Hello,

We build small bench lathes for model makers and school workshops, and need a tailstock for our new one: 500 a year. We are a small machine builder. Our jobbing foundry charges extra for every core, and we cannot keep a small bore true deeper than about 80 mm from one side. The works cost should stay under 110 euros.

The bed is flat, 75 mm wide, with 10 mm thick ways and a 15.875 mm (5/8 inch) slot down the middle. The headstock's axis is 89 mm above it. The lathe's leadscrew passes 40 mm below the bed's top, and nothing may hang that low. At the point, the tailstock should line up with the headstock within 0.1 mm sideways.

Tools have Morse 0 shanks to DIN 228. Please include a plain 60 degree centre. Tools must come out without anyone gripping or striking their working end. We need at least 30 mm of feed, 2 to 3 mm a turn, forward when turned clockwise. A light hand force of 20 N should give at least 150 N of thrust.

Drilling pushes back with up to 800 N, and the tailstock must not slip on the bed. Clamping should take one short movement from above, no loose tool, and no more than 125 N by hand. The spindle also needs a lock that works within half a turn and does not mark it.

Our lever attachment pivots on a vertical 6 mm pin, 32 mm from the spindle's axis on the side away from the turner. Its seat is 10 mm above the axis and the pin 20 mm behind the housing's front end.

The turner often slides the tailstock off the open end of the bed and lifts it away, so keep it under 3.5 kg. Swarf and cutting fluid fall on it, and owners oil it about once a week.

Regards,
Purchasing and product planning

The designer's answer:

## What 800 N at the point asks for

I size the thrust path for 1 kN, to have margin over 800 N. The push acts 89 mm above the bed, so it also tips the tailstock back with 89 N·m.

The sole and a plate under the ways both rub on the bed. At an oily friction of 0.1, holding 800 N takes 800 / (2 × 0.1) = 4 kN of clamp force. That is the hardest demand on the hand.

## Four choices that set the layout

| Choice | Taken | Rejected | Why it loses |
|---|---|---|---|
| Feed | Threaded spindle through the wheel, which is its captive nut | Hollow spindle on an inner screw | An 8 mm hole, 2 mm walls and a 3 mm keyway need an 18 mm spindle, and a separate screw must be cut |
| Bed clamp | Eccentric in the column, quarter turn | M8 screw with a fixed 100 mm arm | Dropping the plate 1.2 mm takes nearly a full turn, and the arm meets the column |
| Spindle lock | Soft pad pressed down from above | Slit barrel, drawn together | It must bend iron walls 8 mm thick, and needs a sawn slit |
| Housing | Shaped casting | Milled block | 63.5 × 95 × 89 mm of iron weighs 3.9 kg before anything is added |

An inner screw could have pushed the tool out at the end of its travel. I give that up, so the spindle needs a cross slot for a drift.

## A spindle just thick enough for Morse 0

The spindle is 12.67 mm in a 12.7 mm bore. Six millimetres behind the nose the socket is 8.7 mm wide, which leaves 2 mm of wall. A 10 mm spindle would leave 0.6 mm.

The thread is left-handed Acme with a 2.54 mm pitch, so a clockwise turn feeds forward. A key in the barrel stops the spindle from turning. Going back, a collar on the nose meets the barrel; going forward, a step in the keyway meets the key. Between them are 14 turns, or 35.6 mm. Fully forward, spindle and nut still overlap by 14.2 mm, of which 4.7 turns are at full depth after the chamfers.

## Thrust into the housing

The wheel's hub has a collar in a seat at the barrel's rear. Two half rings stand in the groove behind it and are screwed to the housing. The collar bears on 144 mm², so 1 kN gives 7 MPa. Each half ring pries on its outer edge, which puts about 390 N on each M4 screw, or 44 MPa.

The handle stands on a 40 mm radius, so 20 N gives 0.8 N·m. Lead and oiled friction (0.15 to 0.18 at thread, collar and key) act like an arm of 3.2 to 3.9 mm. The thrust is then 205 to 250 N.

## Clamping from above

A bar turns a shaft in the column. Its eccentric, with 1.2 mm of throw, lifts a draw bolt and a plate under the ways. The whole quarter turn lifts them 1.5 mm. The nut is set so that the clamp bites with the arm about level, with 0.3 mm of lift left. Full force takes 0.1 mm of that; the rest is for wear and thinner ways.

With 110 N at 100 mm, on an arm slanted 25 degrees, the shaft gets 10 N·m. At the bite, lead and a friction of 0.1 act like an arm of 1.9 mm, so the bolt draws 5.3 kN. The bolt stands 66 mm from the foot's rear end: 5.3 kN × 66 mm = 350 N·m against the 89 N·m of tipping.

Only bolt, plate, washer and nut hang under the bed, 33 mm below its top at the lowest.

## A housing without cores

The body is cast on its side and parted on its middle plane, with 1.5 degrees of draft. A 36 mm gap parts the barrel into two bearings. A drift reaches the spindle's slot there, and so does the oil can. The rear bearing with the wheel's seat is 68 mm long and the front one 33 mm, so each can be bored from its own end. Both are then reamed in line, and sole and tongue are finished from that bore.

The 15.85 mm tongue has 0.025 mm of play in the slot.

## Pieces, materials and processes

| Piece | Material | Process and what it asks |
|---|---|---|
| Body | Cast iron | Sand casting; draft, fillets, machining stock |
| Handwheel | Cast iron | Sand casting, hub up; hub, groove and thread in one chucking |
| Spindle | 11SMnPb30 | Turned, screw-cut, milled, ground; thread run-out |
| Centre | Tool steel O1 | Turned, hardened, ground |
| Handle | C45 | Turned, polished, riveted; metal for the rivet head |
| Retainer halves | S235 | Laser-cut, case-hardened, ground |
| Key, key screw | 42CrMo4 | Turned, milled, blackened |
| Lock lever | 23MnB4 | Rod: thread rolled, grip upset, bent, heat-treated, nickel plated |
| Lock pad | Brass C360 | Turned, knurled |
| Clamp shaft | 42CrMo4 | Turned, set over for the eccentric, which is induction-hardened |
| Tommy bar | 42CrMo4 | Bright rod, turned and knurled |
| Draw bolt | 42CrMo4 | Turned, threaded; eye drilled and reamed |
| Clamp plate | S355 | Faced, drilled, parted off |

Bought: four M4×10 screws, an M4 set screw, an M10 wave washer, and an M8 washer and self-locking nut.

## Order of assembly

1. Rivet the handle into the wheel, and press the bar into the clamp shaft and the pad into the lever.
2. Push the draw bolt up into the body. Lay the wave washer in its seat, pass the shaft through the bolt's eye and fit the key screw.
3. Seat the wheel's collar, slide both retainer halves into the groove and screw them down.
4. Wind the spindle in from the front, then fit the key and its set screw.
5. Screw in the lock lever and seat the centre.
6. Add plate, washer and nut, and set the nut on the bed.

## Check against the brief

The model that follows doesn't have the turned eccentric yet, and that holds up its release.

- **Bed and axis:** met; the foot is 63.5 mm wide on a 75 mm bed, the axis 89 mm up.
- **Clear of the leadscrew:** met, 33 mm against 40.
- **In line within 0.1 mm:** to be tested. The tongue's play alone can swing the point 0.025 / 95 × 156 = 0.04 mm at full reach. The spindle's play adds 0.03 mm, which leaves 0.03 mm for machining errors.
- **Morse 0 and 60 degree centre:** met; the socket is 9.045 mm wide at its mouth and tapers 1 in 19.212, and the point has 60 degrees.
- **Tool removal:** met, with the spindle wound back and a drift: the 17 mm slot then lies wholly in the 36 mm gap.
- **Feed:** met, 35.6 mm at 2.54 mm a turn, clockwise forward (asked: 30 mm at 2 to 3).
- **150 N from 20 N:** to be tested. Oiled, the sums give 205 to 250 N; dry, it falls to about 160 N, to be measured because the friction is a guess. On a 30 mm radius the dry thrust would be 160 × 30 / 40 = 120 N, which misses; the 40 mm radius makes the wheel 20 mm wider and about 0.2 kg heavier.
- **800 N without slipping:** missed when the eccentric runs drier, and to be tested when it is oiled. With the eccentric oiled the sum gives 2 × 0.1 × 5.3 = 1.06 kN. With a drier eccentric (friction 0.15) the draw drops to 4 kN, and 0.8 kN leaves no margin. Neither sum counts the bolt's rubbing in its hole, and the plate grips fully only once the bolt has taken up its play. The eccentric must be turned in the shaft to bite nearer its top, so that 110 N draws 5 kN even when drier. The angle is to be worked out, and shaft and bolt checked for the strongest pull, which comes with very slippery grease.
- **Clamping by hand:** met while the eccentric is oiled. At the arm's end, 4 kN takes 83 N and 5.3 kN takes 110 N, of 125 N allowed; a quarter turn at most, no loose tool.
- **Spindle lock:** a quarter turn lifts the pad 0.25 mm, so the movement is met, within half a turn. That brass leaves no mark is to be tested.
- **Lever attachment:** met for pin and seat: a 6 mm hole 32 mm from the axis and 20 mm behind the front, its seat 10 mm up. Before a lever can slide the spindle, the wheel must come off, since its thread holds the spindle. Whether that suits the attachment must be asked of the buyer.
- **Under 3.5 kg:** estimated at 2.8 kg, to be weighed. Opened, the clamp drops its plate 1.2 mm clear of the ways, so the tailstock slides off the bed's end.
- **Boring depth:** met for boring, 68 mm at most against 80. The reamer then spans 137 mm, so the first bearing must guide it into the second.
- **Swarf and fluid:** to be tested. Enamel and oil holes help, but there are no seals and the barrel's gap is open. The test must last a week on one oiling; if swarf gets in, the gap needs a cover.
- **110 euros:** not costed. The coreless body and the wheel that serves as nut are there for it. All pieces must be priced for 500 a year before release.

The clamp's lift in reserve costs force: it bites well before the eccentric's top, so the hand pushes harder. It holds itself down to a friction of about 0.06, so very slippery grease does not belong there. Someone will use it all the same, and if the clamp lets go, work between centres can fly out. The turned eccentric must hold with such grease too, to be tested in heavy cuts on a short bar that the chuck can hold alone; the turn leaves less lift for wear.

The key is sized for 1.8 N·m, the thread's dry friction at 1 kN. A drill's own torque pulls the other way while feeding, but may be larger; the key's stress under it is to be worked out, and tested.

design.py (build123d, millimetres) builds the pieces and their assembly, and ends with product, the parts list, where each made piece names the folder of its shop programs. Its other words: bodies: what moves as one, the first standing still; joins: how the copies of a body hold; joints: a tree, each at 0 in the pose drawn; after: joints that move first; holds_by: the pair that keeps a setting, or hand, or load; stops: copies that meet at the end of a range; couples: gears, screws, belts and cables; followers: pushed along until they touch; order: each copy with the way it comes from, and how far; show: about six seconds of the product at work; stands: false if it is held, hung or bolted down; mounted: what a wall, door or bench holds; set: formed after fitting; comes_out: pulls right out; part_of: the larger machine; carries: the load of its use; yearly: how many are made in a year; spec: the ratings, loads, sizes and flows of such a product; lead: screwed in along its way; aside: pushed off its place meanwhile.

FILE: design.py
"""Tailstock of a small bench lathe: the handwheel is a captive nut on the keyed spindle."""
from math import comb, cos, radians, sin, sqrt, tan

from build123d import *


CHAMFER, SMALL_CHAMFER, LEAD_IN = 0.8, 0.5, 0.3

# Body: y runs from the foot's rear end toward the headstock, z up from the sole.
CENTRE_H = 89
DRAFT, BLEND, BOSS_BLEND = 1.5, 3, 1.5
FOOT_W, FOOT_L, FOOT_T = 63.5, 95, 7.5
FOOT_CORNER, FOOT_EDGE = 3, 1.2
TONGUE_W, TONGUE_H = 15.85, 3  # runs in a 5/8 inch bed slot, with 0.025 of play
TONGUE_GAP = 20  # the tongue is cut away round the draw bolt
RIB = 8  # half width of the rib that sweeps up from the toe
COLUMN = [  # control rows: z, half width, rear of the rib, its length, front, front radius
    (FOOT_T - 0.2, FOOT_W / 2 - 0.65, 1, 3, FOOT_L - 0.7, 2.5),  # starts inside the foot's rounded edge
    (10, 27, 30, 55, 94, 3),
    (28, 7, 48, 10, 87, 6),
    (66, 14, 44, 12, 122, 8),
    (82, 9, 28, 10, 130, 7),
]
BARREL_D, BARREL_FRONT = 29, 144
GAP_FRONT, GAP_EDGE = 111, 2  # a gap parts the barrel into two bearings
GAP_L, GAP_FLOOR, GAP_CORNER = 36, 72, 12  # here the spindle is oiled, and a drift reaches its slot
BARREL_REAR, FLANGE_D, FLANGE_T = 7, 50, 7.5
SEAT_D, SEAT_L = 24, 5  # the wheel's collar runs in it
BOSS_Y, BOSS_D, BOSS_H, BOSS_TAPER = 130, 14, 19, 5
EAR_Y, EAR_W, EAR_T, EAR_RISE, EAR_CORNER = 122, 30, 16, 6, 4
EAR_L, EAR_REACH, EAR_HOLE, EAR_SEAT = 41, 32, 6, 4  # the ear's end, for an accessory lever feed that isn't made here
PAD_X, PAD_D, PAD_TAPER = 20, 16, 10  # pads for the key and the key screw
OIL_D = 2.5  # oil holes to the wheel's collar and to the eccentric

# Feed thread: 1/2-10 Acme. It locks itself four times over, and 20 N on the handle gives 200 to 250 N of thrust when oiled.
BORE, PITCH = 12.7, 2.54
FLANK, SCREW_ROOT, SCREW_TIP = 14.5, 9.9, 0.95  # left hand, so that a clockwise turn feeds forward
NUT_BORE, NUT_ROOT, NUT_TIP, NUT_CHAMFER = 10.2, 13, 0.9, 1.5
TURNS_BACK, TURNS_OUT = 7, 7  # 35.6 mm from stop to stop, on five threads or more

# Spindle: z runs from its rear face to its nose.
SPINDLE_Y, SPINDLE_D = -20, BORE - 0.03
PIP_D, PIP_H = 3.6, 0.6
KEYWAY_W, KEYWAY_FLOOR = 3, 3.2
TRACK_FLOOR = 1.5  # the keyway is deeper where the key runs, and the step is the forward stop
THREAD_L, RELIEF_W, RELIEF_D = 51, 5, 9.8
NOSE_D, NOSE_L, NOSE_NECK_D, NOSE_NECK_L = 16, 4, 12.3, 2  # this collar meets the barrel as the back stop
GAUGE_D, TAPER, SOCKET_L = 9.045, 1 / 19.212, 52  # Morse taper 0 socket to DIN 228
SOCKET_D = 6.9  # its end, 0.2 over the standard so that the grinding wheel runs out
TANG_W, TANG_FROM, TANG_TO = 4.2, 49, 64  # its slot for tang and drift (3.9 A13), measured from the nose

# Dead centre: z runs from the gauge line to the point.
CENTRE_D, SHANK_L, TAIL_D, TAIL_L = GAUGE_D + 0.01, 50, 6.4, 9  # Morse taper 0 shank, wedged home
CENTRE_L, CENTRE_TIP, POINT_ANGLE = 20, 0.6, 60

# Handwheel: z runs from the crest of its rim toward the hub.
WHEEL_Y, WHEEL_D, WHEEL_ANGLE = -30, 103.5, 162
RIM_T, RIM_ROUND, RIM_EDGE = 10.5, 5, 2.5
WEB_R, WEB_Z = 36, 1.2
DISH_R, DISH_DEPTH, DISH_BLEND = 7.2, 20, 2
SCALLOPS, SCALLOP_R, SCALLOP_DEPTH = 12, 5.8, 4.1
SCALLOP_DRAFT, SCALLOP_EDGE = 0.5, 1.2
WHEEL_L, HUB_D, HUB_BLEND, BACK_DRAFT = 42, SEAT_D - 0.1, 13, 3
GROOVE_D, GROOVE_W, COLLAR_L = 19, 4.2, SEAT_L - 0.1
HANDLE_R, HANDLE_D, HANDLE_L, HANDLE_SEAT_D = 40, 7.2, 44, 7.6  # at 30, dry threads would leave only 120 N of thrust
HANDLE_SINK = 3  # the seat's floor lies 1.5 or more under the cast dish, so that it cleans up all round
HANDLE_HOLE, RIVET_H = 6, 1.5  # the handle's end is riveted into a countersink
HANDLE_SHANK_D, HANDLE_SHANK_L = HANDLE_HOLE - 0.03, 6.5

# Retainer: two half rings in the hub's groove, which carry the thrust into the body.
RETAINER_T, RETAINER_BORE, RETAINER_SPLIT, RETAINER_CORNER = 3.8, GROOVE_D + 0.6, 0.6, 0.5
SCREWS, SCREW_R, SCREW_HOLE = 4, 19, 4.5
SCREW_D, SCREW_PITCH, SCREW_L, SCREW_AF, SCREW_HEAD_H = 4, 0.7, 10, 7, 2.8  # ISO 4017 M4, class 8.8

# Spindle lock: the lever screws down, and the brass pad in its end presses the spindle on its bore.
LEVER_D, LEVER_LEG, LEVER_ARM = 5.4, 18, 15
LEVER_R, LEVER_BEND, LEVER_ANGLE = 7.5, 82, 155
GRIP_D, GRIP_L = 6.2, 13.5
LOCK_THREAD, LOCK_PITCH, LOCK_THREAD_L = 6, 1, 11  # M6
LOCK_PAD_D, LOCK_PAD_H = 4.6, 3
STEM_D, STEM_L, STEM_KNURL_L = 2.5, 4, 3  # the pad's stem is pressed into the lever on a straight knurl
STEM_HOLE, STEM_HOLE_L, STEM_KNURL_D = STEM_D + 0.02, STEM_L + 1, STEM_D + 0.08

# Key: a peg whose flat blade stands in the spindle's keyway. A set screw in its neck keeps it in.
PEG_Y, PEG_HOLE, PEG_HEAD_D, PEG_HEAD_H = 62, 8, 11, 3
PEG_D, PEG_L = PEG_HOLE - 0.03, PAD_X - TRACK_FLOOR - 0.2
PEG_NECK_D, PEG_NECK_W, PEG_NECK_Z = 6.5, 5, 4.5
BLADE_W, BLADE_L, BLADE_H = KEYWAY_W - 0.06, 7.5, 5
SET_D, SET_PITCH, SET_L, SET_AF = 4, 0.7, 6, 2  # ISO 4026 M4

# Key screw: its tip stands in the clamp shaft's groove, beyond the eccentric, and keeps the shaft in.
KEY_Y, KEY_THREAD, KEY_PITCH, KEY_L = 87, 5, 0.8, 16.5  # M5
KEY_TIP_D, KEY_TIP_L, KEY_NECK_D, KEY_NECK_L = 3, 3.2, 3.8, 2
KEY_HEAD_D, KEY_HEAD_H, KEY_SLOT = 8.5, 3.5, 1.2

# Bed clamp: pressed down, the tommy bar's long arm turns an eccentric, which lifts the draw bolt and its plate under the bed's ways.
# It bites with the arm about level and locks itself. Full force takes 0.1 of the reserve; the rest is for wear and thinner ways.
# Oiled, 110 N on the arm (10 N m) draws 5.3 kN. Sole and plate then hold 1.6 kN at a friction of 0.15, and over 1 kN at 0.1.
BAR_ANGLE, TIP_D, TIP_END = 4, 4, 30  # the bar's slim end, by which a finger swings it from the turner's side
TIP_L, TIP_CONE = 12, 8
BAR_Y, BAR_D, BAR_ARM, BAR_SLANT = 26, 8, 100, 25  # the arm leans away from the wheel
BAR_HOLE, KNURL_D, KNURL_L = BAR_D + 0.02, BAR_D + 0.08, 10  # the bar slips through its hole as far as this straight knurl
BAR_SHUT = -35  # the arm swings a quarter turn up from here, between the walls of a notch in the clamp boss
CAM_H, CAM_BORE, CAM_BOSS_Y, CAM_BOSS_D = 41, 10, 28, 30
CAM_SEAT_Y, CAM_SEAT_D = 38, 21
WAVE_D, WAVE_BORE, WAVE_T = 20, 10.5, 0.5  # DIN 137 M10 wave washer, 2 high when free and drawn flat
WAVE_GAP = 0.8  # squeezed to this under the shaft's head, it keeps the bar where it is left
CAM_D, CAM_L, CAM_HEAD_D, CAM_ROOT = CAM_BORE - 0.05, 55, 18, 0.5
CAM_GROOVE_D, CAM_GROOVE_W = 6.4, 3.5
THROW, ECCENTRIC_D, ECCENTRIC_W, ECCENTRIC_ROOT = 1.2, 7.4, 18, 1
LAG = 70  # with the bar level, the eccentric stands so far before its top
RESERVE = 0.3  # lift from the bite to the stop, once the shaft's play is taken up
BOLT_Y, BOLT_HOLE = 66, 16
EYE_D, EYE_BORE, EYE_TOP, EYE_L = BOLT_HOLE - 0.1, 11, 12, 50
BOLT_D, BOLT_PITCH, BOLT_L, BOLT_THREAD_L = 8, 1.25, 72, 18  # M8
PLATE_D, PLATE_T, PLATE_HOLE = 34, 8, BOLT_D + 0.1  # it fits the bolt's plain shank, and so shares the thrust
WAYS_T = 10  # the bolt's nut is set for ways this thick
WASHER_D, WASHER_BORE, WASHER_T = 16, 8.4, 1.6  # ISO 7089 M8
LOCKNUT_AF, LOCKNUT_HEX, LOCKNUT_RING, LOCKNUT_H = 13, 6.8, 12.2, 9.2  # ISO 10511 M8

PAD_PLACES = [(PEG_Y, CENTRE_H), (KEY_Y, CAM_H)]
SCREW_PLACES = [(p.position.X, p.position.Y) for p in PolarLocations(SCREW_R, SCREWS, 180 / SCREWS)]
SPINDLE_L = BARREL_FRONT - SPINDLE_Y + TURNS_BACK * PITCH + NOSE_L
TRACK_FROM = PEG_Y - SPINDLE_Y - TURNS_OUT * PITCH - BLADE_L / 2
TRACK_TO = PEG_Y - SPINDLE_Y + TURNS_BACK * PITCH + BLADE_L / 2 + 1  # this end stays clear of the key
SPINDLE_SLOTS = [  # floor, width, start and end of the keyway, the key's track and the tang slot
    (KEYWAY_FLOOR, KEYWAY_W, -KEYWAY_W, TRACK_TO),
    (TRACK_FLOOR, KEYWAY_W, TRACK_FROM, TRACK_TO),
    (-BORE / 2 - 0.5, TANG_W, SPINDLE_L - TANG_TO, SPINDLE_L - TANG_FROM + TANG_W / 2),
]
NUT_START = SPINDLE_Y - WHEEL_Y + PITCH * (3.5 - WHEEL_ANGLE / 360)  # lays the wheel's groove over the spindle's crest
WHEEL_PARTING = RIM_T - RIM_EDGE
POINT_L = (CENTRE_D - CENTRE_TIP) / 2 / tan(radians(POINT_ANGLE / 2))
CAM_Y, CAM_BORE_L, BOLT_HOLE_L = CAM_SEAT_Y - WAVE_GAP, CAM_L + 1, CAM_H + EYE_TOP + 2
CAM_GROOVE_Y = KEY_Y - (CAM_GROOVE_W - KEY_TIP_D) / 2  # the wave washer holds its front flank on the key screw
BAR_OPEN = BAR_SHUT + 90
OIL_Y, OIL_H = BARREL_REAR + SEAT_L / 2, CAM_H + EYE_TOP
EAR_HOLE_Y, SET_X = (GAP_FRONT + EAR_Y + EAR_W / 2) / 2, PAD_X - PEG_NECK_Z
ECCENTRIC_AT = (-THROW * sin(radians(LAG)), -THROW * cos(radians(LAG)))
LOW = (Align.CENTER, Align.CENTER, Align.MIN)
HIGH = (Align.CENTER, Align.CENTER, Align.MAX)


def along_y(y, z, angle=0):
    """A place whose z axis points toward the headstock."""
    return Location((0, y, z), (-90, 0, angle))


def crowned(z):
    """A plane that falls toward +x by the draft."""
    return Plane.XY.offset(z).rotated((0, DRAFT, 0))


def half_plan(width, corner):
    """The +x half of the outline of foot or tongue, with draft on its ends."""
    lean = width / 2 * tan(radians(DRAFT))
    with BuildSketch() as outline:
        Polygon((0, 0), (width / 2, lean), (width / 2, FOOT_L - lean), (0, FOOT_L), align=None)
        fillet(outline.vertices().group_by(Axis.X)[-1], corner)
    return outline.sketch


def column_section(t):
    """The half section at t = 0 (foot) to 1 (barrel) of the Bezier curve that the COLUMN rows control."""
    z, half, rear, length, front, corner = (sum(comb(4, k) * t**k * (1 - t) ** (4 - k) * v for k, v in enumerate(sizes)) for sizes in zip(*COLUMN))
    shoulder = rear + 0.75 * length
    with BuildSketch(crowned(z)) as section:
        with BuildLine():
            rib = Bezier((0, rear), (RIB, rear), (RIB, shoulder), (half, shoulder), (half, rear + length), weights=[1, 1, 1.5, 1, 1])
            FilletPolyline(rib @ 1, (half, front - half * tan(radians(DRAFT))), (0, front), radius=corner)
            Line((0, front), rib @ 0)
        make_face()
    return section.sketch


def acme_groove(root_d, mouth_d, tip, start, end):
    """The turns of a left-hand Acme groove that crosses +x at z = start."""
    mouth = tip + abs(mouth_d - root_d) * tan(radians(FLANK))
    with BuildPart() as turn:
        with BuildLine():
            Helix(PITCH, PITCH, root_d / 2, lefthand=True)
        with BuildSketch(Plane.XZ):
            Polygon((root_d / 2, -tip / 2), (mouth_d / 2, -mouth / 2), (mouth_d / 2, mouth / 2), (root_d / 2, tip / 2), align=None)
        sweep(is_frenet=True)
    return [Pos(0, 0, start + k * PITCH) * turn.part for k in range(int((end - start) / PITCH) + 1)]


def body_casting():
    """The body's outside, parted at x = 0."""
    radius, flange = BARREL_D / 2, BARREL_REAR + FLANGE_T
    with BuildPart() as body:
        # Foot, tongue and column
        extrude(half_plan(FOOT_W, FOOT_CORNER), 2 * FOOT_T)
        split(bisect_by=crowned(FOOT_T), keep=Keep.BOTTOM)
        fillet(body.faces().sort_by(Axis.Z)[-1].edges().sort_by(Axis.X)[1:], FOOT_EDGE)
        extrude(half_plan(TONGUE_W, SMALL_CHAMFER), -TONGUE_H)
        loft([column_section(k / 10) for k in range(11)])
        mirror(about=Plane.YZ)
        # Barrel with its rear flange
        with BuildSketch(Plane.XY.offset(CENTRE_H)) as barrel:
            Polygon((0, BARREL_REAR), (0, BARREL_FRONT), (-radius, BARREL_FRONT), (-radius, flange + 1),
                    (-FLANGE_D / 2, flange), (-FLANGE_D / 2, BARREL_REAR), align=None)
            fillet([v for v in barrel.vertices() if v.X < 0 and v.Y > BARREL_REAR], BLEND)
        revolve(axis=Axis((0, 0, CENTRE_H), (0, 1, 0)))
        fillet(body.edges(Select.NEW), BLEND)
        # Ear, and the gap between the bearings
        with BuildSketch(Plane.YZ), Locations((EAR_Y, CENTRE_H + EAR_RISE)):
            RectangleRounded(EAR_W, EAR_T, EAR_CORNER)
        extrude(amount=EAR_L, taper=DRAFT)
        fillet(body.edges(Select.NEW) + body.faces().sort_by(Axis.X)[-1].edges(), BLEND)
        with BuildSketch(Plane.YZ), Locations((GAP_FRONT, GAP_FLOOR)):
            RectangleRounded(GAP_L, CENTRE_H, GAP_CORNER, align=(Align.MAX, Align.MIN))
        extrude(amount=FOOT_W, both=True, taper=-DRAFT, mode=Mode.SUBTRACT)
        fillet(body.edges(Select.NEW).filter_by(lambda edge: abs(edge.center().X) > 0.01), GAP_EDGE)
        # Lock boss, clamp boss and pads
        with BuildSketch(Plane.XY.offset(CENTRE_H + BOSS_H)), Locations((0, BOSS_Y)):
            Circle(BOSS_D / 2)
        extrude(amount=-BOSS_H / 2, taper=-BOSS_TAPER)
        fillet(body.edges(Select.NEW) + body.edges(Select.LAST).group_by(Axis.Z)[-1], BOSS_BLEND)
        with BuildSketch(Plane.XY.offset(CAM_H)) as boss:
            Polygon((0, CAM_BOSS_Y), (0, BOLT_Y), (-RIB, BOLT_Y), (-CAM_BOSS_D / 2, CAM_SEAT_Y), (-CAM_BOSS_D / 2, CAM_BOSS_Y + 1), align=None)
            fillet(boss.vertices().group_by(Axis.X)[0], BOSS_BLEND)
        revolve(axis=Axis((0, 0, CAM_H), (0, 1, 0)))
        fillet(body.edges(Select.NEW), BLEND)
        with BuildSketch(Plane.YZ.offset(PAD_X)), Locations(*PAD_PLACES):
            Circle(PAD_D / 2)
        extrude(amount=-PAD_X / 2, taper=-PAD_TAPER)
        fillet(body.edges(Select.NEW), BOSS_BLEND)
    return body.part


def make_body():
    with BuildPart() as body:
        add(body_casting())
        # Spindle's bore, the wheel's seat and its oil hole
        with Locations(along_y(BARREL_REAR, CENTRE_H)):
            Cylinder(BORE / 2, BARREL_FRONT, align=LOW, mode=Mode.SUBTRACT)
            Cylinder(SEAT_D / 2, SEAT_L, align=LOW, mode=Mode.SUBTRACT)
            with Locations(*SCREW_PLACES):
                Cylinder(SCREW_D / 2, FLANGE_T + 2 * BLEND, align=LOW, mode=Mode.SUBTRACT)
        with Locations((0, OIL_Y, CENTRE_H + FLANGE_D / 2)):
            Hole(OIL_D / 2, FLANGE_D / 2)
        # Clamp shaft's bore, the seat of its head, and the notch for the tommy bar
        with Locations(along_y(CAM_SEAT_Y, CAM_H)):
            Cylinder(CAM_BORE / 2, CAM_BORE_L, align=LOW, mode=Mode.SUBTRACT)
        with BuildSketch(Plane((0, CAM_SEAT_Y, CAM_H), (1, 0, 0), (0, -1, 0))):
            Circle(CAM_SEAT_D / 2)
            with Locations(Rot(Z=BAR_SHUT) * Pos(-BAR_D / 2, -BAR_D / 2)):
                Rectangle(CAM_SEAT_D, CAM_SEAT_D, align=Align.MIN)
        extrude(amount=CAM_SEAT_Y - CAM_BOSS_Y, mode=Mode.SUBTRACT)
        # Draw bolt's hole and its oil hole
        with Locations((0, BOLT_Y, 0)):
            Cylinder(BOLT_HOLE / 2, BOLT_HOLE_L, align=LOW, mode=Mode.SUBTRACT)
            Box(FOOT_W, TONGUE_GAP, TONGUE_H, align=HIGH, mode=Mode.SUBTRACT)
        with Locations(Plane.YZ.offset(PAD_X)), Locations((BOLT_Y, OIL_H)):
            Hole(OIL_D / 2, PAD_X)
        # Lock and ear
        with Locations((0, BOSS_Y, CENTRE_H + BOSS_H)):
            Hole(LOCK_THREAD / 2, BOSS_H)
        with Locations((EAR_REACH, EAR_HOLE_Y, CENTRE_H + EAR_RISE + EAR_SEAT)):
            Hole(EAR_HOLE / 2, EAR_T)
            Box(2 * (EAR_L - EAR_REACH), EAR_W, EAR_T, align=LOW, mode=Mode.SUBTRACT)
        # Key with its set screw, and key screw
        for place, d in zip(PAD_PLACES, (PEG_HOLE, KEY_THREAD)):
            with Locations(Plane.YZ.offset(PAD_X)), Locations(place):
                Hole(d / 2, PAD_X)
        with Locations((SET_X, PEG_Y, CENTRE_H + PAD_D)):
            Hole(SET_D / 2, PAD_D)
    return body.part


def wheel_casting():
    """The wheel's outside, parted at the rim."""
    radius = WHEEL_D / 2
    with BuildPart() as scallop:
        with BuildSketch(Plane.XZ):
            with BuildLine():
                wall = ThreePointArc((SCALLOP_R + SCALLOP_DRAFT, -RIM_T), (SCALLOP_R, 0), (SCALLOP_R + SCALLOP_DRAFT, RIM_T))
                Polyline(wall @ 0, (0, -RIM_T), (0, RIM_T), wall @ 1)
            make_face()
        revolve()
    with BuildPart() as wheel:
        with BuildSketch(Plane.XZ):
            with BuildLine():
                dish = TangentArc((WEB_R, WEB_Z), (DISH_R, DISH_DEPTH), tangent=(-1, 0))
                rise = Spline(dish @ 0, (radius - RIM_ROUND, 0), tangents=[(1, 0), (1, 0)])
                rim = Bezier(rise @ 1, (radius, 0), (radius, WHEEL_PARTING))
                back = JernArc(rim @ 1, (0, 1), RIM_EDGE, 90 - BACK_DRAFT) @ 1
                root = back.Y + (back.X - HUB_D / 2) * tan(radians(BACK_DRAFT))
                FilletPolyline(back, (HUB_D / 2, root), (HUB_D / 2, WHEEL_L), radius=HUB_BLEND)
                Polyline((HUB_D / 2, WHEEL_L), (0, WHEEL_L), (0, DISH_DEPTH), dish @ 1)
            make_face()
            fillet(vertices().sort_by_distance(dish @ 1)[0], DISH_BLEND)
        revolve()
        with Locations((0, 0, WHEEL_PARTING)), PolarLocations(radius - SCALLOP_DEPTH + SCALLOP_R, SCALLOPS, 180 / SCALLOPS):
            add(scallop.part, mode=Mode.SUBTRACT)
        fillet(wheel.edges(Select.NEW), SCALLOP_EDGE)
    return wheel.part


def make_handwheel():
    with BuildPart() as wheel:
        add(wheel_casting())
        Hole(NUT_BORE / 2)
        chamfer(wheel.edges(Select.NEW).sort_by(Axis.Z)[-1], NUT_CHAMFER)
        add(acme_groove(NUT_ROOT, NUT_BORE - 0.4, NUT_TIP, NUT_START, WHEEL_L + 1), mode=Mode.SUBTRACT)
        with BuildSketch(Plane.XY.offset(WHEEL_L - COLLAR_L)):
            Circle(HUB_D)
            Circle(GROOVE_D / 2, mode=Mode.SUBTRACT)
        extrude(amount=-GROOVE_W, mode=Mode.SUBTRACT)
        with Locations(Location((HANDLE_R, 0, 0), (180, 0, 0))):
            CounterBoreHole(HANDLE_HOLE / 2, HANDLE_SEAT_D / 2, HANDLE_SINK)
        with Locations((HANDLE_R, 0, HANDLE_SINK + HANDLE_SHANK_L)):
            Cone(HANDLE_HOLE / 2, HANDLE_HOLE, HANDLE_HOLE / 2, align=LOW, mode=Mode.SUBTRACT)
    return wheel.part

def make_spindle():
    with BuildPart() as spindle:
        Cylinder(SPINDLE_D / 2, SPINDLE_L - NOSE_L - NOSE_NECK_L, align=LOW)
        with Locations((0, 0, SPINDLE_L - NOSE_L)):
            Cylinder(NOSE_NECK_D / 2, NOSE_NECK_L, align=HIGH)
            Cylinder(NOSE_D / 2, NOSE_L, align=LOW)
        chamfer([spindle.edges().sort_by(Axis.Z)[k] for k in (0, -1)], CHAMFER)
        Cone(PIP_D / 2, PIP_D / 2 + PIP_H, PIP_H, align=HIGH)
        with BuildSketch(Plane.XY.offset(THREAD_L)):
            Circle(BORE)
            Circle(RELIEF_D / 2, mode=Mode.SUBTRACT)
        extrude(amount=RELIEF_W, mode=Mode.SUBTRACT)
        for floor, width, start, end in SPINDLE_SLOTS:
            with BuildSketch(Plane.YZ.offset(floor)), Locations((0, (start + end) / 2)):
                SlotOverall(end - start, width, rotation=90)
            extrude(amount=NOSE_D, mode=Mode.SUBTRACT)
        add(acme_groove(SCREW_ROOT, BORE + 0.4, SCREW_TIP, -PITCH, THREAD_L + 1), mode=Mode.SUBTRACT)
        with Locations((0, 0, SPINDLE_L)):
            Cone((GAUGE_D - SHANK_L * TAPER) / 2, GAUGE_D / 2, SHANK_L, align=HIGH, mode=Mode.SUBTRACT)
            Hole(SOCKET_D / 2, SOCKET_L)
        with Locations((0, 0, SPINDLE_L - SOCKET_L)):
            Cone(0, SOCKET_D / 2, 0.3 * SOCKET_D, align=HIGH, mode=Mode.SUBTRACT)
    return spindle.part

def make_centre():
    radius, taper = CENTRE_D / 2, SHANK_L - TAIL_L
    with BuildPart() as centre:
        with BuildSketch(Plane.XZ):
            Polygon((0, -taper), (radius - taper * TAPER / 2, -taper), (radius, 0),
                    (radius, CENTRE_L - POINT_L), (CENTRE_TIP / 2, CENTRE_L), (0, CENTRE_L), align=None)
        revolve()
        Cylinder(TAIL_D / 2, SHANK_L, align=HIGH)
        chamfer(centre.edges().sort_by(Axis.Z)[0], SMALL_CHAMFER)
    return centre.part


def make_handle():
    with BuildPart() as handle:
        Cylinder(HANDLE_D / 2, HANDLE_L - HANDLE_D / 2, align=HIGH)
        with Locations((0, 0, HANDLE_D / 2 - HANDLE_L)):
            Sphere(HANDLE_D / 2, arc_size2=0, align=HIGH)
        Cylinder(HANDLE_SHANK_D / 2, HANDLE_SHANK_L, align=LOW)
        with Locations((0, 0, HANDLE_SHANK_L)):
            Cone(HANDLE_SHANK_D / 2, HANDLE_HOLE / 2 + RIVET_H, RIVET_H, align=LOW)
    return handle.part


def make_retainer():
    with BuildPart() as retainer:
        with BuildSketch() as half:
            Circle(FLANGE_D / 2)
            Circle(RETAINER_BORE / 2, mode=Mode.SUBTRACT)
            split(bisect_by=Plane.XZ.offset(RETAINER_SPLIT / 2))
            fillet(half.vertices(), RETAINER_CORNER)
            with Locations(*SCREW_PLACES):
                Circle(SCREW_HOLE / 2, mode=Mode.SUBTRACT)
        extrude(amount=RETAINER_T)
    return retainer.part


def make_lock_lever():
    with BuildPart() as lever:
        with BuildLine(Plane.XZ):
            Line((0, 0), (0, LEVER_LEG))
            bend = JernArc((0, LEVER_LEG), (0, 1), LEVER_R, -LEVER_BEND)
            PolarLine(bend @ 1, LEVER_ARM, 90 - LEVER_BEND)
        with BuildSketch():
            Circle(LEVER_D / 2)
        sweep()
        with Locations(lever.faces().sort_by(Axis.X)[-1]):
            Cylinder(GRIP_D / 2, GRIP_L, align=HIGH)
        chamfer(lever.faces().sort_by(Axis.X)[-1].edges(), SMALL_CHAMFER + (GRIP_D - LEVER_D) / 2)
        Cylinder(LOCK_THREAD / 2, LOCK_THREAD_L, align=LOW)
        Cylinder(STEM_HOLE / 2, STEM_HOLE_L, align=LOW, mode=Mode.SUBTRACT)
    return lever.part


def make_lock_pad():
    with BuildPart() as pad:
        Cylinder(LOCK_PAD_D / 2, LOCK_PAD_H, align=LOW)
        Cylinder(STEM_D / 2, LOCK_PAD_H + STEM_L, align=LOW)
        chamfer(pad.edges().sort_by(Axis.Z)[-1], LEAD_IN)
        with Locations((0, 0, LOCK_PAD_H + STEM_L / 2)):
            Cylinder(STEM_KNURL_D / 2, STEM_KNURL_L)
    return pad.part


def make_key():
    with BuildPart() as key:
        Cylinder(PEG_HEAD_D / 2, PEG_HEAD_H, align=LOW)
        chamfer(key.edges().sort_by(Axis.Z)[-1], SMALL_CHAMFER)
        Cylinder(PEG_D / 2, PEG_L - BLADE_H, align=HIGH)
        with BuildSketch(Plane.XY.offset(-PEG_NECK_Z)):
            Circle(PEG_D)
            Circle(PEG_NECK_D / 2, mode=Mode.SUBTRACT)
        extrude(amount=PEG_NECK_W / 2, both=True, mode=Mode.SUBTRACT)
        with BuildSketch(Plane.XY.offset(-PEG_L)):
            SlotOverall(BLADE_L, BLADE_W, rotation=90)
        extrude(amount=BLADE_H)
    return key.part


def make_key_screw():
    with BuildPart() as screw:
        Cylinder(KEY_HEAD_D / 2, KEY_HEAD_H, align=LOW)
        chamfer(screw.edges().sort_by(Axis.Z)[-1], SMALL_CHAMFER)
        Cylinder(KEY_NECK_D / 2, KEY_NECK_L, align=HIGH)
        with Locations((0, 0, -KEY_NECK_L)):
            Cylinder(KEY_THREAD / 2, KEY_L - KEY_TIP_L - KEY_NECK_L, align=HIGH)
        chamfer(screw.edges().sort_by(Axis.Z)[0], SMALL_CHAMFER)
        Cylinder(KEY_TIP_D / 2, KEY_L, align=HIGH)
        with Locations((0, 0, KEY_HEAD_H)):
            Box(KEY_HEAD_D, KEY_SLOT, KEY_SLOT, align=HIGH, mode=Mode.SUBTRACT)
    return screw.part


def make_clamp_shaft():
    with BuildPart() as shaft:
        Cylinder(CAM_D / 2, CAM_L, align=LOW)
        chamfer(shaft.edges().sort_by(Axis.Z)[-1], CHAMFER)
        Cylinder(CAM_HEAD_D / 2, CAM_Y - BAR_Y, align=HIGH)
        fillet(shaft.edges().filter_by_position(Axis.Z, -0.1, 0.1).sort_by(SortBy.RADIUS)[0], CAM_ROOT)
        with Locations((0, 0, BAR_Y - CAM_Y)):
            Sphere(CAM_HEAD_D / 2, arc_size2=0, align=HIGH)
        with BuildSketch(Plane.XY.offset(CAM_GROOVE_Y - CAM_Y)):
            Circle(CAM_D)
            Circle(CAM_GROOVE_D / 2, mode=Mode.SUBTRACT)
        extrude(amount=CAM_GROOVE_W / 2, both=True, mode=Mode.SUBTRACT)
        with BuildPart(mode=Mode.SUBTRACT) as recess:
            with Locations((*ECCENTRIC_AT, BOLT_Y - CAM_Y)):
                Cylinder(CAM_D, ECCENTRIC_W)
                Hole(ECCENTRIC_D / 2)
            fillet(recess.edges().filter_by(GeomType.CIRCLE), ECCENTRIC_ROOT)
        with Locations(Location((0, 0, BAR_Y - CAM_Y), (0, 90 - BAR_SLANT, 0))):
            Hole(BAR_HOLE / 2)
    return shaft.part


def make_tommy_bar():
    with BuildPart() as bar:
        with BuildSketch(Plane.XZ):
            Polygon((0, -TIP_END), (TIP_D / 2, -TIP_END), (TIP_D / 2, TIP_L - TIP_END), (BAR_D / 2, TIP_L + TIP_CONE - TIP_END),
                    (BAR_D / 2, BAR_ARM), (0, BAR_ARM), align=None)
        revolve()
        chamfer(bar.edges().sort_by(Axis.Z)[0], LEAD_IN)
        with Locations((0, 0, BAR_ARM)):
            Sphere(BAR_D / 2, arc_size1=0, align=LOW)
        Cylinder(KNURL_D / 2, KNURL_L)
    return bar.part


def make_draw_bolt():
    with BuildPart() as bolt:
        with Locations((0, 0, EYE_TOP)):
            Cylinder(EYE_D / 2, EYE_L, align=HIGH)
        Cylinder(BOLT_D / 2, BOLT_L, align=HIGH)
        chamfer([bolt.edges().sort_by(Axis.Z)[k] for k in (0, -1)], CHAMFER)
        with Locations(Plane.XZ):
            Hole(EYE_BORE / 2)
    return bolt.part


def make_clamp_plate():
    with BuildPart() as plate:
        Cylinder(PLATE_D / 2, PLATE_T, align=LOW)
        chamfer(plate.edges().filter_by(GeomType.CIRCLE), SMALL_CHAMFER)
        Hole(PLATE_HOLE / 2)
    return plate.part


def make_set_screw():
    with BuildPart() as screw:
        Cylinder(SET_D / 2, SET_L, align=HIGH)
        chamfer(screw.edges().sort_by(Axis.Z)[0], SMALL_CHAMFER)
        with BuildSketch():
            RegularPolygon(SET_AF / 2, 6, major_radius=False)
        extrude(amount=-SET_AF, mode=Mode.SUBTRACT)
    return screw.part


def make_wave_washer():
    with BuildPart() as washer:
        Cylinder(WAVE_D / 2, WAVE_T, align=LOW)
        Hole(WAVE_BORE / 2)
    return washer.part


def make_retainer_screw():
    with BuildPart() as screw:
        with BuildSketch():
            RegularPolygon(SCREW_AF / 2, 6, major_radius=False)
        extrude(amount=SCREW_HEAD_H)
        Cylinder(SCREW_D / 2, SCREW_L, align=HIGH)
    return screw.part


def make_washer():
    with BuildPart() as washer:
        Cylinder(WASHER_D / 2, WASHER_T, align=LOW)
        Hole(WASHER_BORE / 2)
    return washer.part


def make_nut():
    with BuildPart() as nut:
        with BuildSketch():
            RegularPolygon(LOCKNUT_AF / 2, 6, major_radius=False)
        extrude(amount=LOCKNUT_HEX)
        Cylinder(LOCKNUT_RING / 2, LOCKNUT_H, align=LOW)
        Hole(BOLT_D / 2)
    return nut.part


def sag(bar):
    """How far the draw bolt's eye hangs under the shaft's axis, with the bar's arm so many degrees above level."""
    angle = radians(bar + LAG)
    return sqrt(((EYE_BORE - ECCENTRIC_D) / 2) ** 2 - (THROW * sin(angle)) ** 2) - THROW * cos(angle)


# Heights in the assembly, with the bed clamp just free.
SAG = sag(BAR_ANGLE)
CAM_Z = BOLT_L + SAG
SOLE = CAM_Z - CAM_H
AXIS_Z = SOLE + CENTRE_H
LOCK_Z = AXIS_Z + SPINDLE_D / 2
LIFT = SAG - sag(BAR_SHUT)
PLATE_Z = SOLE - WAYS_T - PLATE_T - LIFT + RESERVE + (CAM_BORE - CAM_D) / 2

if __name__ == "__main__":
    wheel_place, retainer_y = along_y(WHEEL_Y, AXIS_Z, WHEEL_ANGLE), BARREL_REAR - RETAINER_T
    retainer, retainer_screw = make_retainer(), make_retainer_screw()
    assembly = Compound(children=[
        Location((0, 0, SOLE)) * make_body(),  # Body-1
        along_y(SPINDLE_Y, AXIS_Z) * make_spindle(),  # Spindle-1
        along_y(SPINDLE_Y + SPINDLE_L, AXIS_Z) * make_centre(),  # Centre-1
        wheel_place * make_handwheel(),  # Handwheel-1
        wheel_place * Location((HANDLE_R, 0, HANDLE_SINK)) * make_handle(),  # Handle-1
        *[along_y(retainer_y, AXIS_Z, angle) * retainer for angle in (0, 180)],  # Retainer
        *[Location((x, retainer_y, AXIS_Z + z), (90, 0, 0)) * retainer_screw for x, z in SCREW_PLACES],  # Retainer screw
        Location((PAD_X, PEG_Y, AXIS_Z), (0, 90, 0)) * make_key(),  # Key-1
        Location((SET_X, PEG_Y, AXIS_Z + PEG_NECK_D / 2 + SET_L)) * make_set_screw(),  # Set screw-1
        Location((0, BOSS_Y, LOCK_Z)) * make_lock_pad(),  # Lock pad-1
        Location((0, BOSS_Y, LOCK_Z + LOCK_PAD_H), (0, 0, LEVER_ANGLE)) * make_lock_lever(),  # Lock lever-1
        along_y(CAM_Y, CAM_Z, -BAR_ANGLE) * make_clamp_shaft(),  # Clamp shaft-1
        along_y(BAR_Y, CAM_Z, -BAR_ANGLE) * Rot(Y=90 - BAR_SLANT) * make_tommy_bar(),  # Tommy bar-1
        along_y(CAM_SEAT_Y - WAVE_T, CAM_Z) * make_wave_washer(),  # Wave washer-1
        Location((PAD_X, KEY_Y, CAM_Z), (0, 90, 0)) * make_key_screw(),  # Key screw-1
        Location((0, BOLT_Y, BOLT_L)) * make_draw_bolt(),  # Draw bolt-1
        Location((0, BOLT_Y, PLATE_Z)) * make_clamp_plate(),  # Clamp plate-1
        Location((0, BOLT_Y, PLATE_Z - WASHER_T)) * make_washer(),  # Washer-1
        Location((0, BOLT_Y, PLATE_Z - WASHER_T), (180, 0, 0)) * make_nut(),  # Nut-1
    ])


def thread(male, d, pitch, start, end):
    return {"male": male, "d": d, "pitch": pitch, "from": start, "to": end}


ALLOY = "alloy steel 42CrMo4"  # heat-treated as sold, about 30 HRC
product = {
    "name": "Bench lathe tailstock",
    "yearly": 500,
    "part_of": "bench lathe",
    "stands": False,
    "mounted": ["Body-1"],
    "pieces": {
        "Body": {"folder": "body", "material": "cast iron", "finish": "#383735 paint", "threads": [
            thread(False, LOCK_THREAD, LOCK_PITCH, [0, BOSS_Y, CENTRE_H + BOSS_H], [0, BOSS_Y, CENTRE_H + BORE / 2]),
            thread(False, KEY_THREAD, KEY_PITCH, [PAD_X, KEY_Y, CAM_H], [CAM_BORE / 2, KEY_Y, CAM_H])]},
        "Handwheel": {"folder": "handwheel", "material": "cast iron", "finish": "#45423f paint"},
        "Spindle": {"folder": "spindle", "material": "free-cutting steel 11SMnPb30", "finish": "steel"},
        "Centre": {"folder": "centre", "material": "tool steel O1", "finish": "steel"},
        "Handle": {"folder": "handle", "material": "steel C45", "finish": "polished steel", "set": True},
        "Retainer": {"folder": "retainer", "material": "mild steel S235", "finish": "blackened steel"},
        "Lock lever": {"folder": "lock_lever", "material": "bolt steel 23MnB4", "finish": "nickel",
                       "threads": [thread(True, LOCK_THREAD, LOCK_PITCH, [0, 0, 0], [0, 0, LOCK_THREAD_L])]},
        "Lock pad": {"folder": "lock_pad", "material": "brass C360", "finish": "brass"},
        "Key screw": {"folder": "key_screw", "material": ALLOY, "finish": "blackened steel",
                      "threads": [thread(True, KEY_THREAD, KEY_PITCH, [0, 0, -KEY_NECK_L], [0, 0, KEY_TIP_L - KEY_L])]},
        "Clamp shaft": {"folder": "clamp_shaft", "material": ALLOY, "finish": "steel"},
        "Tommy bar": {"folder": "tommy_bar", "material": ALLOY, "finish": "polished steel"},
        "Draw bolt": {"folder": "draw_bolt", "material": ALLOY, "finish": "blackened steel",
                      "threads": [thread(True, BOLT_D, BOLT_PITCH, [0, 0, -BOLT_L], [0, 0, BOLT_THREAD_L - BOLT_L])]},
        "Clamp plate": {"folder": "clamp_plate", "material": "structural steel S355", "finish": "blackened steel"},
        "Key": {"folder": "key", "material": ALLOY, "finish": "blackened steel"},
        "Retainer screw": {"bought": f"ISO4017 M{SCREW_D}x{SCREW_L}"},
        "Set screw": {"bought": f"ISO4026 M{SET_D}x{SET_L}"},
        "Wave washer": {"bought": f"DIN137 M{CAM_BORE}"},
        "Washer": {"bought": f"ISO7089 M{BOLT_D}"},
        "Nut": {"bought": f"ISO10511 M{BOLT_D}"},
    },
    "bodies": {
        "frame": ["Body-1"],
        "wheel": ["Handwheel-1", "Handle-1"],
        "spindle": ["Spindle-1", "Centre-1"],
        "lever": ["Lock lever-1", "Lock pad-1"],
        "eccentric": ["Clamp shaft-1", "Tommy bar-1"],
        "bolt": ["Draw bolt-1", "Clamp plate-1", "Washer-1", "Nut-1"],
    },
    "joins": [
        ["Handle-1", "Handwheel-1", "stake"],
        ["Tommy bar-1", "Clamp shaft-1", "press"],
        ["Lock pad-1", "Lock lever-1", "press"],
        ["Centre-1", "Spindle-1", "press"],  # a self-holding taper, pushed in by hand and driven out by a drift
        ["Clamp plate-1", "Washer-1", "rests"],
    ],
    "joints": [
        {"name": "lock", "type": "screw", "on": "frame", "moves": "lever", "at": [0, BOSS_Y, LOCK_Z], "axis": [0, 0, 1],
         "pitch": LOCK_PITCH, "range": [0, 360 * int((AXIS_Z + BOSS_H - LOCK_Z - LOCK_PAD_H) / LOCK_PITCH)], "comes_out": True},
        {"name": "wheel", "type": "hinge", "on": "frame", "moves": "wheel", "at": [0, BARREL_REAR, AXIS_Z], "axis": [0, 1, 0],
         "range": [-360 * TURNS_BACK, 360 * TURNS_OUT], "after": {"lock": 90}, "holds_by": ["Lock pad-1", "Spindle-1"]},
        {"name": "feed", "type": "slide", "on": "frame", "moves": "spindle", "at": [0, PEG_Y, AXIS_Z], "axis": [0, 1, 0],
         "range": [-PITCH * TURNS_BACK, PITCH * TURNS_OUT], "after": {"lock": 90}, "holds_by": ["Lock pad-1", "Spindle-1"]},
        {"name": "clamp", "type": "hinge", "on": "frame", "moves": "eccentric", "at": [0, BOLT_Y, CAM_Z], "axis": [0, 1, 0],
         "range": [BAR_ANGLE - BAR_OPEN, BAR_ANGLE - BAR_SHUT], "holds_by": ["Wave washer-1", "Clamp shaft-1"]},
        {"name": "draw", "type": "slide", "on": "frame", "moves": "bolt", "at": [0, BOLT_Y, BOLT_L], "axis": [0, 0, 1],
         "range": [SAG - sag(BAR_OPEN), LIFT]},
    ],
    "couples": [{"follows": "feed", "drive": "wheel", "ratio": PITCH / 360, "between": ["Spindle-1", "Handwheel-1"], "left": True}],
    "followers": [{"joint": "draw", "between": ["Draw bolt-1", "Clamp shaft-1"], "toward": -1}],
    "stops": [
        {"joint": "feed", "at": -PITCH * TURNS_BACK, "between": ["Spindle-1", "Body-1"]},
        {"joint": "feed", "at": PITCH * TURNS_OUT, "between": ["Spindle-1", "Key-1"]},
        {"joint": "lock", "at": 0, "between": ["Lock pad-1", "Spindle-1"]},
        *[{"joint": "clamp", "at": BAR_ANGLE - end, "between": ["Tommy bar-1", "Body-1"]} for end in (BAR_OPEN, BAR_SHUT)],
    ],
    "order": [
        {"put": ["Body-1"]},
        {"put": ["Draw bolt-1"], "from": [0, 0, -1], "travel": 60},
        {"put": ["Wave washer-1"], "from": [0, -1, 0], "travel": 40},
        {"group": "shaft", "steps": [
            {"put": ["Clamp shaft-1"]},
            {"put": ["Tommy bar-1"], "from": [cos(radians(BAR_ANGLE)), tan(radians(BAR_SLANT)), sin(radians(BAR_ANGLE))], "travel": 45}]},
        {"put": ["@shaft"], "from": [0, -1, 0], "travel": 90, "aside": {"Draw bolt-1": [0, 0, SAG]}},
        {"put": ["Key screw-1"], "from": [1, 0, 0], "travel": 30},
        {"group": "handwheel", "steps": [{"put": ["Handwheel-1"]}, {"put": ["Handle-1"], "from": [0, -1, 0], "travel": 20}]},
        {"put": ["@handwheel"], "from": [0, -1, 0], "travel": 30},
        {"put": ["Retainer-1"], "from": [0, 0, 1], "travel": 30},
        {"put": ["Retainer-2"], "from": [0, 0, -1], "travel": 15},
        *[{"put": [f"Retainer screw-{k}"], "path": [[0, -SCREW_L - 0.5, 0], [4 * x, 0, 0]]} for k, (x, _) in enumerate(SCREW_PLACES, 1)],
        {"put": ["Spindle-1"], "from": [0, 1, 0], "travel": 170, "lead": -PITCH, "at": [0, 0, AXIS_Z]},  # it slides up to the wheel, which winds it in
        {"put": ["Key-1"], "from": [1, 0, 0], "travel": 30},
        {"put": ["Set screw-1"], "from": [0, 0, 1], "travel": 20},
        {"group": "lock", "steps": [{"put": ["Lock lever-1"]}, {"put": ["Lock pad-1"], "from": [0, 0, -1], "travel": 10}]},
        {"put": ["@lock"], "from": [0, 0, 1], "travel": 20},
        {"put": ["Centre-1"], "from": [0, 1, 0], "travel": 60},
        *[{"put": [copy], "from": [0, 0, -1], "travel": 30} for copy in ("Clamp plate-1", "Washer-1", "Nut-1")],
    ],
    "carries": [{"on": ["Centre-1"], "newtons": 1000, "way": [0, -1, 0]}],
    "spec": {
        "work": [{"drive": "wheel", "by": "hand", "out": "feed", "travel": 35, "newtons": 150},
                 {"drive": "clamp", "by": "hand", "out": "draw", "travel": 1.5, "newtons": 5300}],
        "loads": [{"on": "Centre-1", "newtons": 1000, "way": [0, -1, 0]}, {"on": "Handle-1", "newtons": 150, "way": [0, 0, -1]},
                  {"on": "Nut-1", "newtons": 5300, "way": [0, 0, -1]},
                  {"joint": "wheel", "newton_metres": 6}, {"joint": "lock", "newtons": 150}, {"joint": "clamp", "newton_metres": 10}],
    },
    "show": [
        {"move": {"clamp": BAR_ANGLE - BAR_OPEN}, "seconds": 0.6},
        {"move": {"clamp": 15}, "seconds": 0.7},
        {"move": {"lock": 90}, "seconds": 0.7},
        {"move": {"wheel": 360 * TURNS_OUT}, "seconds": 3.5, "steady": True},
        {"move": {"lock": 0}, "seconds": 0.7},
    ],
}
